**Hand-over after the visit: 100 µl filter pipette tip**

The customer supplies diagnostic laboratories. They need a single-use filter tip for hand pipettes that keeps aerosol and splashes out of the pipette. Volume is 50 million a year.

**Dose.** 10 to 100 µl of water or ethanol solutions, at 4 to 40 °C. There must be room for at least 105 µl before the filter gets wet. Users check the fill by eye at 10, 50 and 100 µl, within 10%. A full tip of water must not drip. If someone overdraws, the tip must hold the liquid back against 14 kPa of suction.

**Pipette.** Standard 200 µl cone: 4.75 mm across at its end, 0.07 mm wider for each mm behind it, seated 6 to 8 mm deep. The usual push is 20 N, but some users reach 50 N. The ejector sleeve is flat-ended, with a 6 mm bore and 4 mm travel. Ejection should take no more than 20 N. The tip must stay sealed with 1 N sideways at the point.

**Reach.** The bottom of tubes 50 mm deep with an 8 mm mouth, with the pipette staying outside. The point may be 1.2 mm across at most.

**Tray.** Our existing 96-place tray: 5.2 mm holes at 9 mm pitch, 27 mm free above the deck and 40 mm below. Tips are picked up straight from it, so the deck takes the push.

**Waste and cost.** No more than 0.55 g a tip. Aim for 2 cents each before tray and packing. Delivered sterile in a sealed pack.

**Our side.** We have cleanroom injection and blow moulding, extrusion, thermoforming, welding, a toolroom and automatic assembly with cameras. Suppliers cover commodity and engineering plastics, elastomers, glass tube, adhesives, porous and fibrous media, stamped and turned metal, films and contract sterilisation.

## Design

**What the hand and the pipette do to the tip**

1. **Four load cases.** Mounting pushes with 20 N, at worst 50 N. The cone's flank slopes 0.035, so with a friction of about 0.2 ejection takes 20 × (0.2 − 0.035)/(0.2 + 0.035) = 14 N, or 35 N after the worst push. Touching off puts 1 N sideways on the point. Overdrawing puts 14 kPa on a wet filter.

**Lining up dose, filter and cone**

2. **Length 58.8 mm.** The dose fills a cone 30.5 mm long. Above it come 2.1 mm of air and a plug 3.9 mm long. With the plug just beyond a fully seated cone, the tip would be about 8 + 2 + 3.9 + 2.1 + 30.5 = 46.5 mm long and miss the bottom of a 50 mm tube. A slimmer, longer chamber would also reach, but needs a longer thin core in the mould. I lengthen the dry part instead: the plug's rear lies 22.3 mm from the rim, at least 14 mm beyond the pipette cone.

3. **Hanging on six rib ends, 23.7 mm down.** Hung from a short collar 4.4 mm deep, the tip would reach 54 mm below the deck, where 40 mm is free. The ribs leave 35.1 mm below and 23.7 mm above.
   - A solid collar of the same outline adds about 88 mm³, or 0.08 g, and takes the tip to about 0.57 g, over the limit. A separate flange at that depth would be trapped in a one-piece cavity.
   - The neck is 5.0 mm, with 0.1 mm of play a side. The ribs measure 6.2 mm over their ends and overlap the hole by 0.5 mm a side.
   - Six ends 0.8 mm wide bear on 6 × 0.8 × 0.5 = 2.4 mm². At 50 N that is 21 MPa, against a yield of about 33 MPa. Three ribs would see 42 MPa.

**Sealing without a hard push**

4. **Rings in the socket.** A smooth taper stretched by 0.02 mm presses with about 1.5 MPa on 105 mm², so it needs at least 1.5 × 105 × (0.2 + 0.035) = 37 N. At 20 N it would stretch by 0.011 mm at most, which slight ovality uses up. A soft moulded-on seal would work, but adds a second shot and the price rules it out.
   - Two sealing rings, 0.05 mm high, stand 1.2 and 6 mm from the rim. Their crests lie on a taper of 5.2 mm at the rim, narrowing 0.07 mm per mm, so the cone touches at 6.43 mm.
   - I estimate 6.7 mm at 20 N and 7 mm at 50 N. The stretch is then 0.04 mm: 0.04/4.78 × 1,300 MPa = 11 MPa.
   - Two back-up rings, 0.04 mm high, at 2.9 and 4.2 mm close only under the firm push.
   - The 4.8 mm between the sealing rings resists tilting. 1 N at the point loads the front ring with 57.6/4.8 = 12 N sideways. At 20 N of push each ring grips with about 42 N all round and opens near half of that, 21 N. Half the spacing would leak.

5. **Rim.** It is 7.2 mm across and the collar narrows from there, so it clears the 8 mm mouth of a tube. The lead-in opens to 5.9 mm, so the 6 mm sleeve still bears on a flat ring 0.6 mm wide.

**Holding and showing the dose**

6. **Opening 0.53 mm, point 1.05 mm.** Surface tension at the opening holds 4 × 0.072/0.00053 = 540 Pa, against 300 Pa from 30.5 mm of water. The wall is 0.26 mm at the point. A 1 N side load gives at most 14 MPa, 5 to 6 mm up.

7. **Three rings worked out from the bore.** Their edges stand 11.2, 23.0 and 30.5 mm from the point. Each is a land ending in a 0.08 mm step that faces the point, so it leaves the cavity freely. Printing would add an operation and ink.

8. **20 µl in reserve.** Above the top ring the bore widens faster, so the short air gap adds 20 µl.

**Stopping liquid, passing air**

9. **A self-sealing porous plug, bought.** A plain porous plug with 50 µm pores holds back at most 4 × 0.072/0.00005 = 5.8 kPa of water. Finer pores don't cure this, since ethanol wets polyethylene and passes. I choose porous polyethylene with an absorbent that swells when wet, 3.9 mm across and long, pores 10 to 50 µm.

10. **Held by its own fit.** Glue or a keeper ring costs a part or a station. The seat has 0.5° of draft and is 0.1 mm tight at mid-length. A steeper cone stops the plug. Suction pulls with 14 kPa × 11 mm² = 0.15 N; I estimate at least 7 N of hold. A rigid plug would stress the seat to 0.1/3.8 × 1,300 = 34 MPa, so the order caps the plug's modulus at 100 MPa. I estimate that this brings the stress to 10 MPa at mid-length and 14 MPa at the plug's front.

**A clear body in one shot**

11. **Clear medical polypropylene.** Polystyrene is clearer, but at about 3,200 MPa the same stretch puts 27 MPa in the socket, with ethanol about. Glass misses the price.

12. **Injection moulding, 64 cavities.** At a 5 s cycle, one mould makes 46,000 an hour and the year's need in about 1,090 hours.

**What the mould needs**
- Parting at the rim, so no seam crosses the seal or the point.
- A gate in the thick collar, filling towards the thin point.
- The core's tip guided in a bushing at the opening, so the 0.26 mm wall stays even.
- Everything outside narrowing towards the point; rib sides tapering from 1.15 to 0.8 mm, with 0.25 mm root radii.
- Socket rings stripped off the core once the cavity is clear. They stretch by up to 0.08 mm, or 1.7%.
- Ring crests held within 0.04 mm on diameter, since 0.07 mm moves the cone by 1 mm.

**Putting it together**
1. Mould the body; check opening and runout by camera.
2. Stand it mouth up.
3. Feed a plug either way round and punch it to 22.3 mm.
4. Check depth, tilt and airflow.
5. Rack, seal and irradiate. Steam would spoil the plug.

**Against the brief**

| Target | Verdict |
|---|---|
| Room for 105 µl | Met: 120 µl; about 110 µl with the bore 0.1 mm small |
| Marks within 10% | To be tested; needs the bore within 0.05 mm |
| No drip | To be tested; if water wets the point's whole face, surface tension holds only 270 Pa, and the point must then be narrower than 4 × 0.072/300 = 0.00096 m, or 0.96 mm |
| Aerosol and splashes kept out | To be tested |
| Flooded plug holds 14 kPa | To be tested, above all with strong ethanol, since the absorbent swells in water; if ethanol passes, the plug needs an absorbent that swells in both |
| Seated 6 to 8 mm | To be tested; 6.7 to 7 mm estimated |
| Ejection 20 N at most, 4 mm travel | 14 N estimated after a usual push; missed after a 50 N push, at 35 N. Free within 0.6 mm |
| Sealed at 1 N sideways | To be tested |
| Reach 50 mm, mouth 8 mm | Met: 58.8 and 7.2 mm |
| Point 1.2 mm | Met: 1.05 mm |
| Tray | Met: 23.7 mm above, 35.1 mm below, 1.8 mm between rims; 21 MPa at the rib ends |
| 0.55 g | Met: 0.5 g |
| 4 to 40 °C, water and ethanol, sterile | To be tested, with the irradiated grade |
| 50 million a year | Met at the planned 5 s cycle: about 1,090 hours on one mould |
| 2 cents | Not costed; needs prices for the plug, moulding, assembly and irradiation; served by a one-shot body, a plug held without glue and 64 cavities |

**Trade-offs I accept**
- The point starts to yield at about 2.4 N sideways.
- An overdrawn sample shuts the plug for good.
- In a common rack with 5.8 mm holes the ribs overlap by only 0.2 mm a side and the tip can lean, so it is sold in our tray.

**Still open**
- Before release the socket needs a stop for the cone and a softer wall round the rings, so that the rings take no more than 20 × 0.235/0.165 = 28 N of a 50 N push and ejection stays within 20 N. With the present wall, going from the 2 × 24 × 0.235 = 11 N that seals against the side load to 28 N takes only 17/20 × 0.27 × 0.07 = 0.016 mm of stretch, less than the 0.04 mm allowed to the crests. The model still lacks both the stop and the softer wall.
- The ribs are thicker than the wall they stand on, along their whole length, and may sink. If trial mouldings show the front ring outside its 0.04 mm, the ribs must be narrower, and more of them, to keep 2.4 mm² at their ends.
- The seat's grip relaxes with time, so the plug's hold has to be measured after irradiation and storage, against the 0.15 N pull.

design.py (build123d, millimetres) builds the pieces and their assembly, and ends with product, the parts list, where each made piece names the folder of its shop programs. Its other words: bodies: what moves as one, the first standing still; joins: how the copies of a body hold; order: each copy with the way it comes from, and how far; stands: false if it is held, hung or bolted down; yearly: how many are made in a year; spec: the ratings, loads, sizes and flows of such a product.

FILE: design.py
"""Filter pipette tip, 100 µl: a moulded body with a bought porous plug pressed into its bore."""
from math import atan, cos, degrees, pi, radians, tan

from build123d import *


# Outside. The axis is z, from the rim at 0 to the point.
LENGTH = 58.8
RIM_D = 7.2
BAND_L, BAND_STEP = 4.4, 0.1
COLLAR_L = 23.7
RIB_END_D = 6.2
NECK_D = 5.0
TRAY_HOLE_D = 5.2  # the maker's own tray centres the neck and bears the rib ends, which are too small for a tip hole 200
POINT_D = 1.05
RIBS = 6
RIB_TOP_W, RIB_END_W = 1.15, 0.8  # the ends bear the mounting force
RIB_ROOT_R = 0.25
MARKS_UL = (10, 50, 100)
MARK_W, MARK_H = 0.6, 0.08  # each ring is a land that ends in a step toward the point, so that it draws
DRAFT = 0.5  # degrees, on the rings' lands and in the filter seat

# Socket, tip 200: the crests of the sealing rings lie on the standard taper, in which a tip cone 200 seats 7 deep.
SOCKET_D, SOCKET_TAPER, SOCKET_L = 5.2, 0.07, 10
SEALS_AT = (1.2, 6)  # far apart, so that the tip sits straight and stays sealed under a side load
BACKUPS_AT = (2.9, 4.2)  # lower rings, which close under a firm push
RING_W, SEAL_H, BACKUP_H = 0.6, 0.05, 0.04  # section of the rings
LEAD_L, LEAD_W = 0.5, 0.3  # width of the lead-in
CONE_DEPTH, CONE_PRESS = 7, 0.04

# Liquid chamber
OPENING_D = 0.53
CHAMBER_TAPER = 0.089  # it widens above the top ring, and holds 120 µl under the filter

# Filter
FILTER_D, FILTER_L = 3.9, 3.9
FILTER_AT = 22.3
FILTER_CHAMFER = 0.2
FILTER_PRESS = 0.1  # at mid-length of the plug, which wedges in its drafted seat
SEAT_AT = 21.5

COLLAR_TAPER = (RIM_D - RIB_END_D) / COLLAR_L
CONE_TAPER = (NECK_D - POINT_D) / (LENGTH - COLLAR_L)
SEAT_END = FILTER_AT + FILTER_L - FILTER_CHAMFER  # the steeper cone of the chamber stops the plug here
DRAFT_SLOPE = tan(radians(DRAFT))
TILT = degrees(atan(COLLAR_TAPER / 2))
UP = (Align.CENTER, Align.CENTER, Align.MIN)


def collar_r(z):
    return (RIM_D - COLLAR_TAPER * z) / 2


def cone_r(z):
    return (POINT_D + CONE_TAPER * (LENGTH - z)) / 2


def socket_r(z):
    return (SOCKET_D - SOCKET_TAPER * z) / 2 + SEAL_H


def seat_r(z):
    return (FILTER_D - FILTER_PRESS) / 2 + DRAFT_SLOPE * (FILTER_AT + FILTER_L / 2 - z)


def chamber_r(z):
    return (OPENING_D + CHAMBER_TAPER * (LENGTH - z)) / 2


def level(microlitres):
    """Where that much liquid stands in the chamber."""
    d = (OPENING_D**3 + 12 * CHAMBER_TAPER * microlitres / pi) ** (1 / 3)
    return LENGTH - (d - OPENING_D) / CHAMBER_TAPER


def mark(z):
    """The outline of a graduation ring, whose step ends at the level z."""
    crest = cone_r(z) + MARK_H
    return [(crest + DRAFT_SLOPE * (MARK_W - MARK_H), z - MARK_W), (crest, z - MARK_H), (cone_r(z), z)]


def socket_line():
    """The flank of the socket, with a round bead at each ring."""
    start = LEAD_L
    for z in sorted(SEALS_AT + BACKUPS_AT):
        a, b = z - RING_W / 2, z + RING_W / 2
        height = SEAL_H if z in SEALS_AT else BACKUP_H
        Line((socket_r(start), start), (socket_r(a), a))
        ThreePointArc((socket_r(a), a), (socket_r(z) - height, z), (socket_r(b), b))
        start = b
    Line((socket_r(start), start), (socket_r(SOCKET_L), SOCKET_L))


def make_collar():
    """The smooth band and the ribbed length, whose crests carry the band's flank on."""
    with BuildPart() as rib:
        with BuildSketch(Plane.YZ):
            Polygon((-RIB_TOP_W / 2, BAND_L), (RIB_TOP_W / 2, BAND_L), (RIB_END_W / 2, COLLAR_L), (-RIB_END_W / 2, COLLAR_L), align=None)
        extrude(amount=RIM_D)
    with BuildPart() as collar:
        with Locations((0, 0, BAND_L)):
            Cone(collar_r(BAND_L) - BAND_STEP, NECK_D / 2, COLLAR_L - BAND_L, align=UP)
        with PolarLocations(0, RIBS):
            add(rib.part)
        fillet([e for e in collar.edges(Select.NEW) if BAND_L + 1 < e.center().Z < COLLAR_L - 1], RIB_ROOT_R)
        Cylinder(RIM_D, BAND_L, align=UP)
        Cone(RIM_D / 2, RIB_END_D / 2, COLLAR_L, align=UP, mode=Mode.INTERSECT)
    return collar.part


def make_outside():
    marks = [point for z in sorted(map(level, MARKS_UL)) for point in mark(z)]
    with BuildPart() as outside:
        # The cone, with a graduation ring at each level
        with BuildSketch(Plane.XZ):
            with BuildLine():
                Polyline((0, COLLAR_L), (NECK_D / 2, COLLAR_L), *marks, (POINT_D / 2, LENGTH), (0, LENGTH), close=True)
            make_face()
        revolve(axis=Axis.Z)
        add(make_collar())
    return outside.part


def make_bore():
    full = level(max(MARKS_UL))
    with BuildPart() as bore:
        with BuildSketch(Plane.XZ):
            with BuildLine():
                Polyline((0, LENGTH), (0, 0), (socket_r(0) + LEAD_W, 0), (socket_r(LEAD_L), LEAD_L))
                socket_line()
                Polyline((socket_r(SOCKET_L), SOCKET_L), (seat_r(SEAT_AT), SEAT_AT), (seat_r(SEAT_END), SEAT_END),
                         (chamber_r(full), full), (OPENING_D / 2, LENGTH), (0, LENGTH))
            make_face()
        revolve(axis=Axis.Z)
    return bore.part


def make_body():
    with BuildPart() as body:
        add(make_outside())
        add(make_bore(), mode=Mode.SUBTRACT)
    return body.part


def make_filter():
    """The barrier plug, at its size before pressing. Both ends are alike, so that it feeds either way round."""
    with BuildPart() as plug:
        with BuildSketch():
            Circle(FILTER_D / 2)
        extrude(amount=FILTER_L)
        chamfer(plug.edges().filter_by(GeomType.CIRCLE), FILTER_CHAMFER)
    return plug.part


LYING = Location((0, 0, RIM_D / 2 * cos(radians(TILT))), (0, 90 + TILT, 0))

if __name__ == "__main__":
    assembly = Compound(children=[
        LYING * make_body(),  # Body-1
        LYING * Location((0, 0, FILTER_AT)) * make_filter(),  # Filter-1
    ])


def on_tip(z, r=0):
    """A point of the lying tip, z from its rim and r above its axis."""
    return list((LYING * Location((-r, 0, z))).position)


OUT_OF_MOUTH = list(-Plane(LYING).z_dir)

# The hand sets the cone's depth. At a friction of 0.2 a usual push seals it at MOUNT_DEPTH, and a firm one takes it on to CONE_DEPTH.
MOUNT_N, EJECT_N, FIRM_N = 20, 14, 50
MOUNT_DEPTH = 6.7
TOUCH_DEPTH = round(CONE_DEPTH - CONE_PRESS / SOCKET_TAPER, 2)

product = {
    "name": "Filter pipette tip, 100 µl",
    "yearly": 50_000_000,
    "pieces": {
        "Body": {"folder": "body", "material": "PP medical", "finish": "clear"},
        "Filter": {"bought": f"self-sealing porous PE tip filter {FILTER_D} x {FILTER_L}, pores 10 to 50 µm, porosity 45%, modulus 100 MPa at most",
                   "material": "UHMW-PE", "finish": "white plastic", "grams": 0.025},
    },
    "bodies": {"tip": ["Body-1", "Filter-1"]},
    "joins": [["Filter-1", "Body-1", "press"]],
    "stands": False,  # it hangs in a rack or is held on a pipette
    "order": [
        {"put": ["Body-1"]},
        {"put": ["Filter-1"], "from": OUT_OF_MOUTH, "travel": FILTER_AT + 2 * FILTER_L},
    ],
    "spec": {
        "size": [LENGTH, RIM_D, RIM_D],
        "grams": 0.5,
        "mates": [["Body-1", "tip 200"]],
        "wetted": ["Body-1"],
        "meets": ["water", "ethanol"],
        "range_c": [4, 40],
        "loads": [
            {"on": "Body-1", "newtons": FIRM_N, "way": OUT_OF_MOUTH, "at": on_tip(COLLAR_L, (RIB_END_D + TRAY_HOLE_D) / 4)},  # the tray's push in mounting, which the six ribs share
            {"on": "Filter-1", "newtons": 0.15, "way": OUT_OF_MOUTH, "at": on_tip(FILTER_AT + FILTER_L)},  # 0.14 bar on the wetted plug
        ],
        "flows": [  # 0.14 bar is what the wetted plug holds back; a dose takes far less
            {"of": "water", "bar": 0.14, "in": on_tip(LENGTH - LEAD_L), "out": on_tip(level(max(MARKS_UL))), "bore": 0.5},
            {"of": "air", "bar": 0.14, "in": on_tip(LEAD_L), "out": on_tip(LENGTH - LEAD_L)},  # through the pores of the filter
        ],
        "acts": [
            {"act": "tip on", "mate": "tip cone 200", "from": 0, "to": MOUNT_DEPTH, "grip": "Body-1", "at": on_tip(COLLAR_L / 2),
             "by": ["sealing rings wedging on the pipette cone"],
             "curve": [[0, 0], [TOUCH_DEPTH, 0], [MOUNT_DEPTH, MOUNT_N]], "source": "worked"},
            {"act": "lift", "mate": f"tip tray with {TRAY_HOLE_D} holes", "from": 0, "to": 40, "grip": "Body-1", "at": on_tip(BAND_L / 2),
             "by": ["its weight"], "curve": [[0, 0.005], [40, 0.005]], "source": "worked"},
            {"act": "tip eject", "mate": "tip cone 200", "from": 0, "to": 4, "grip": "Body-1", "at": on_tip(0, RIM_D / 2 - LEAD_W),
             "by": ["friction of the sealing rings on the pipette cone"],
             "curve": [[0, 0], [0.05, EJECT_N], [round(MOUNT_DEPTH - TOUCH_DEPTH, 2), 0], [4, 0]], "source": "worked"},
        ],
    },
}
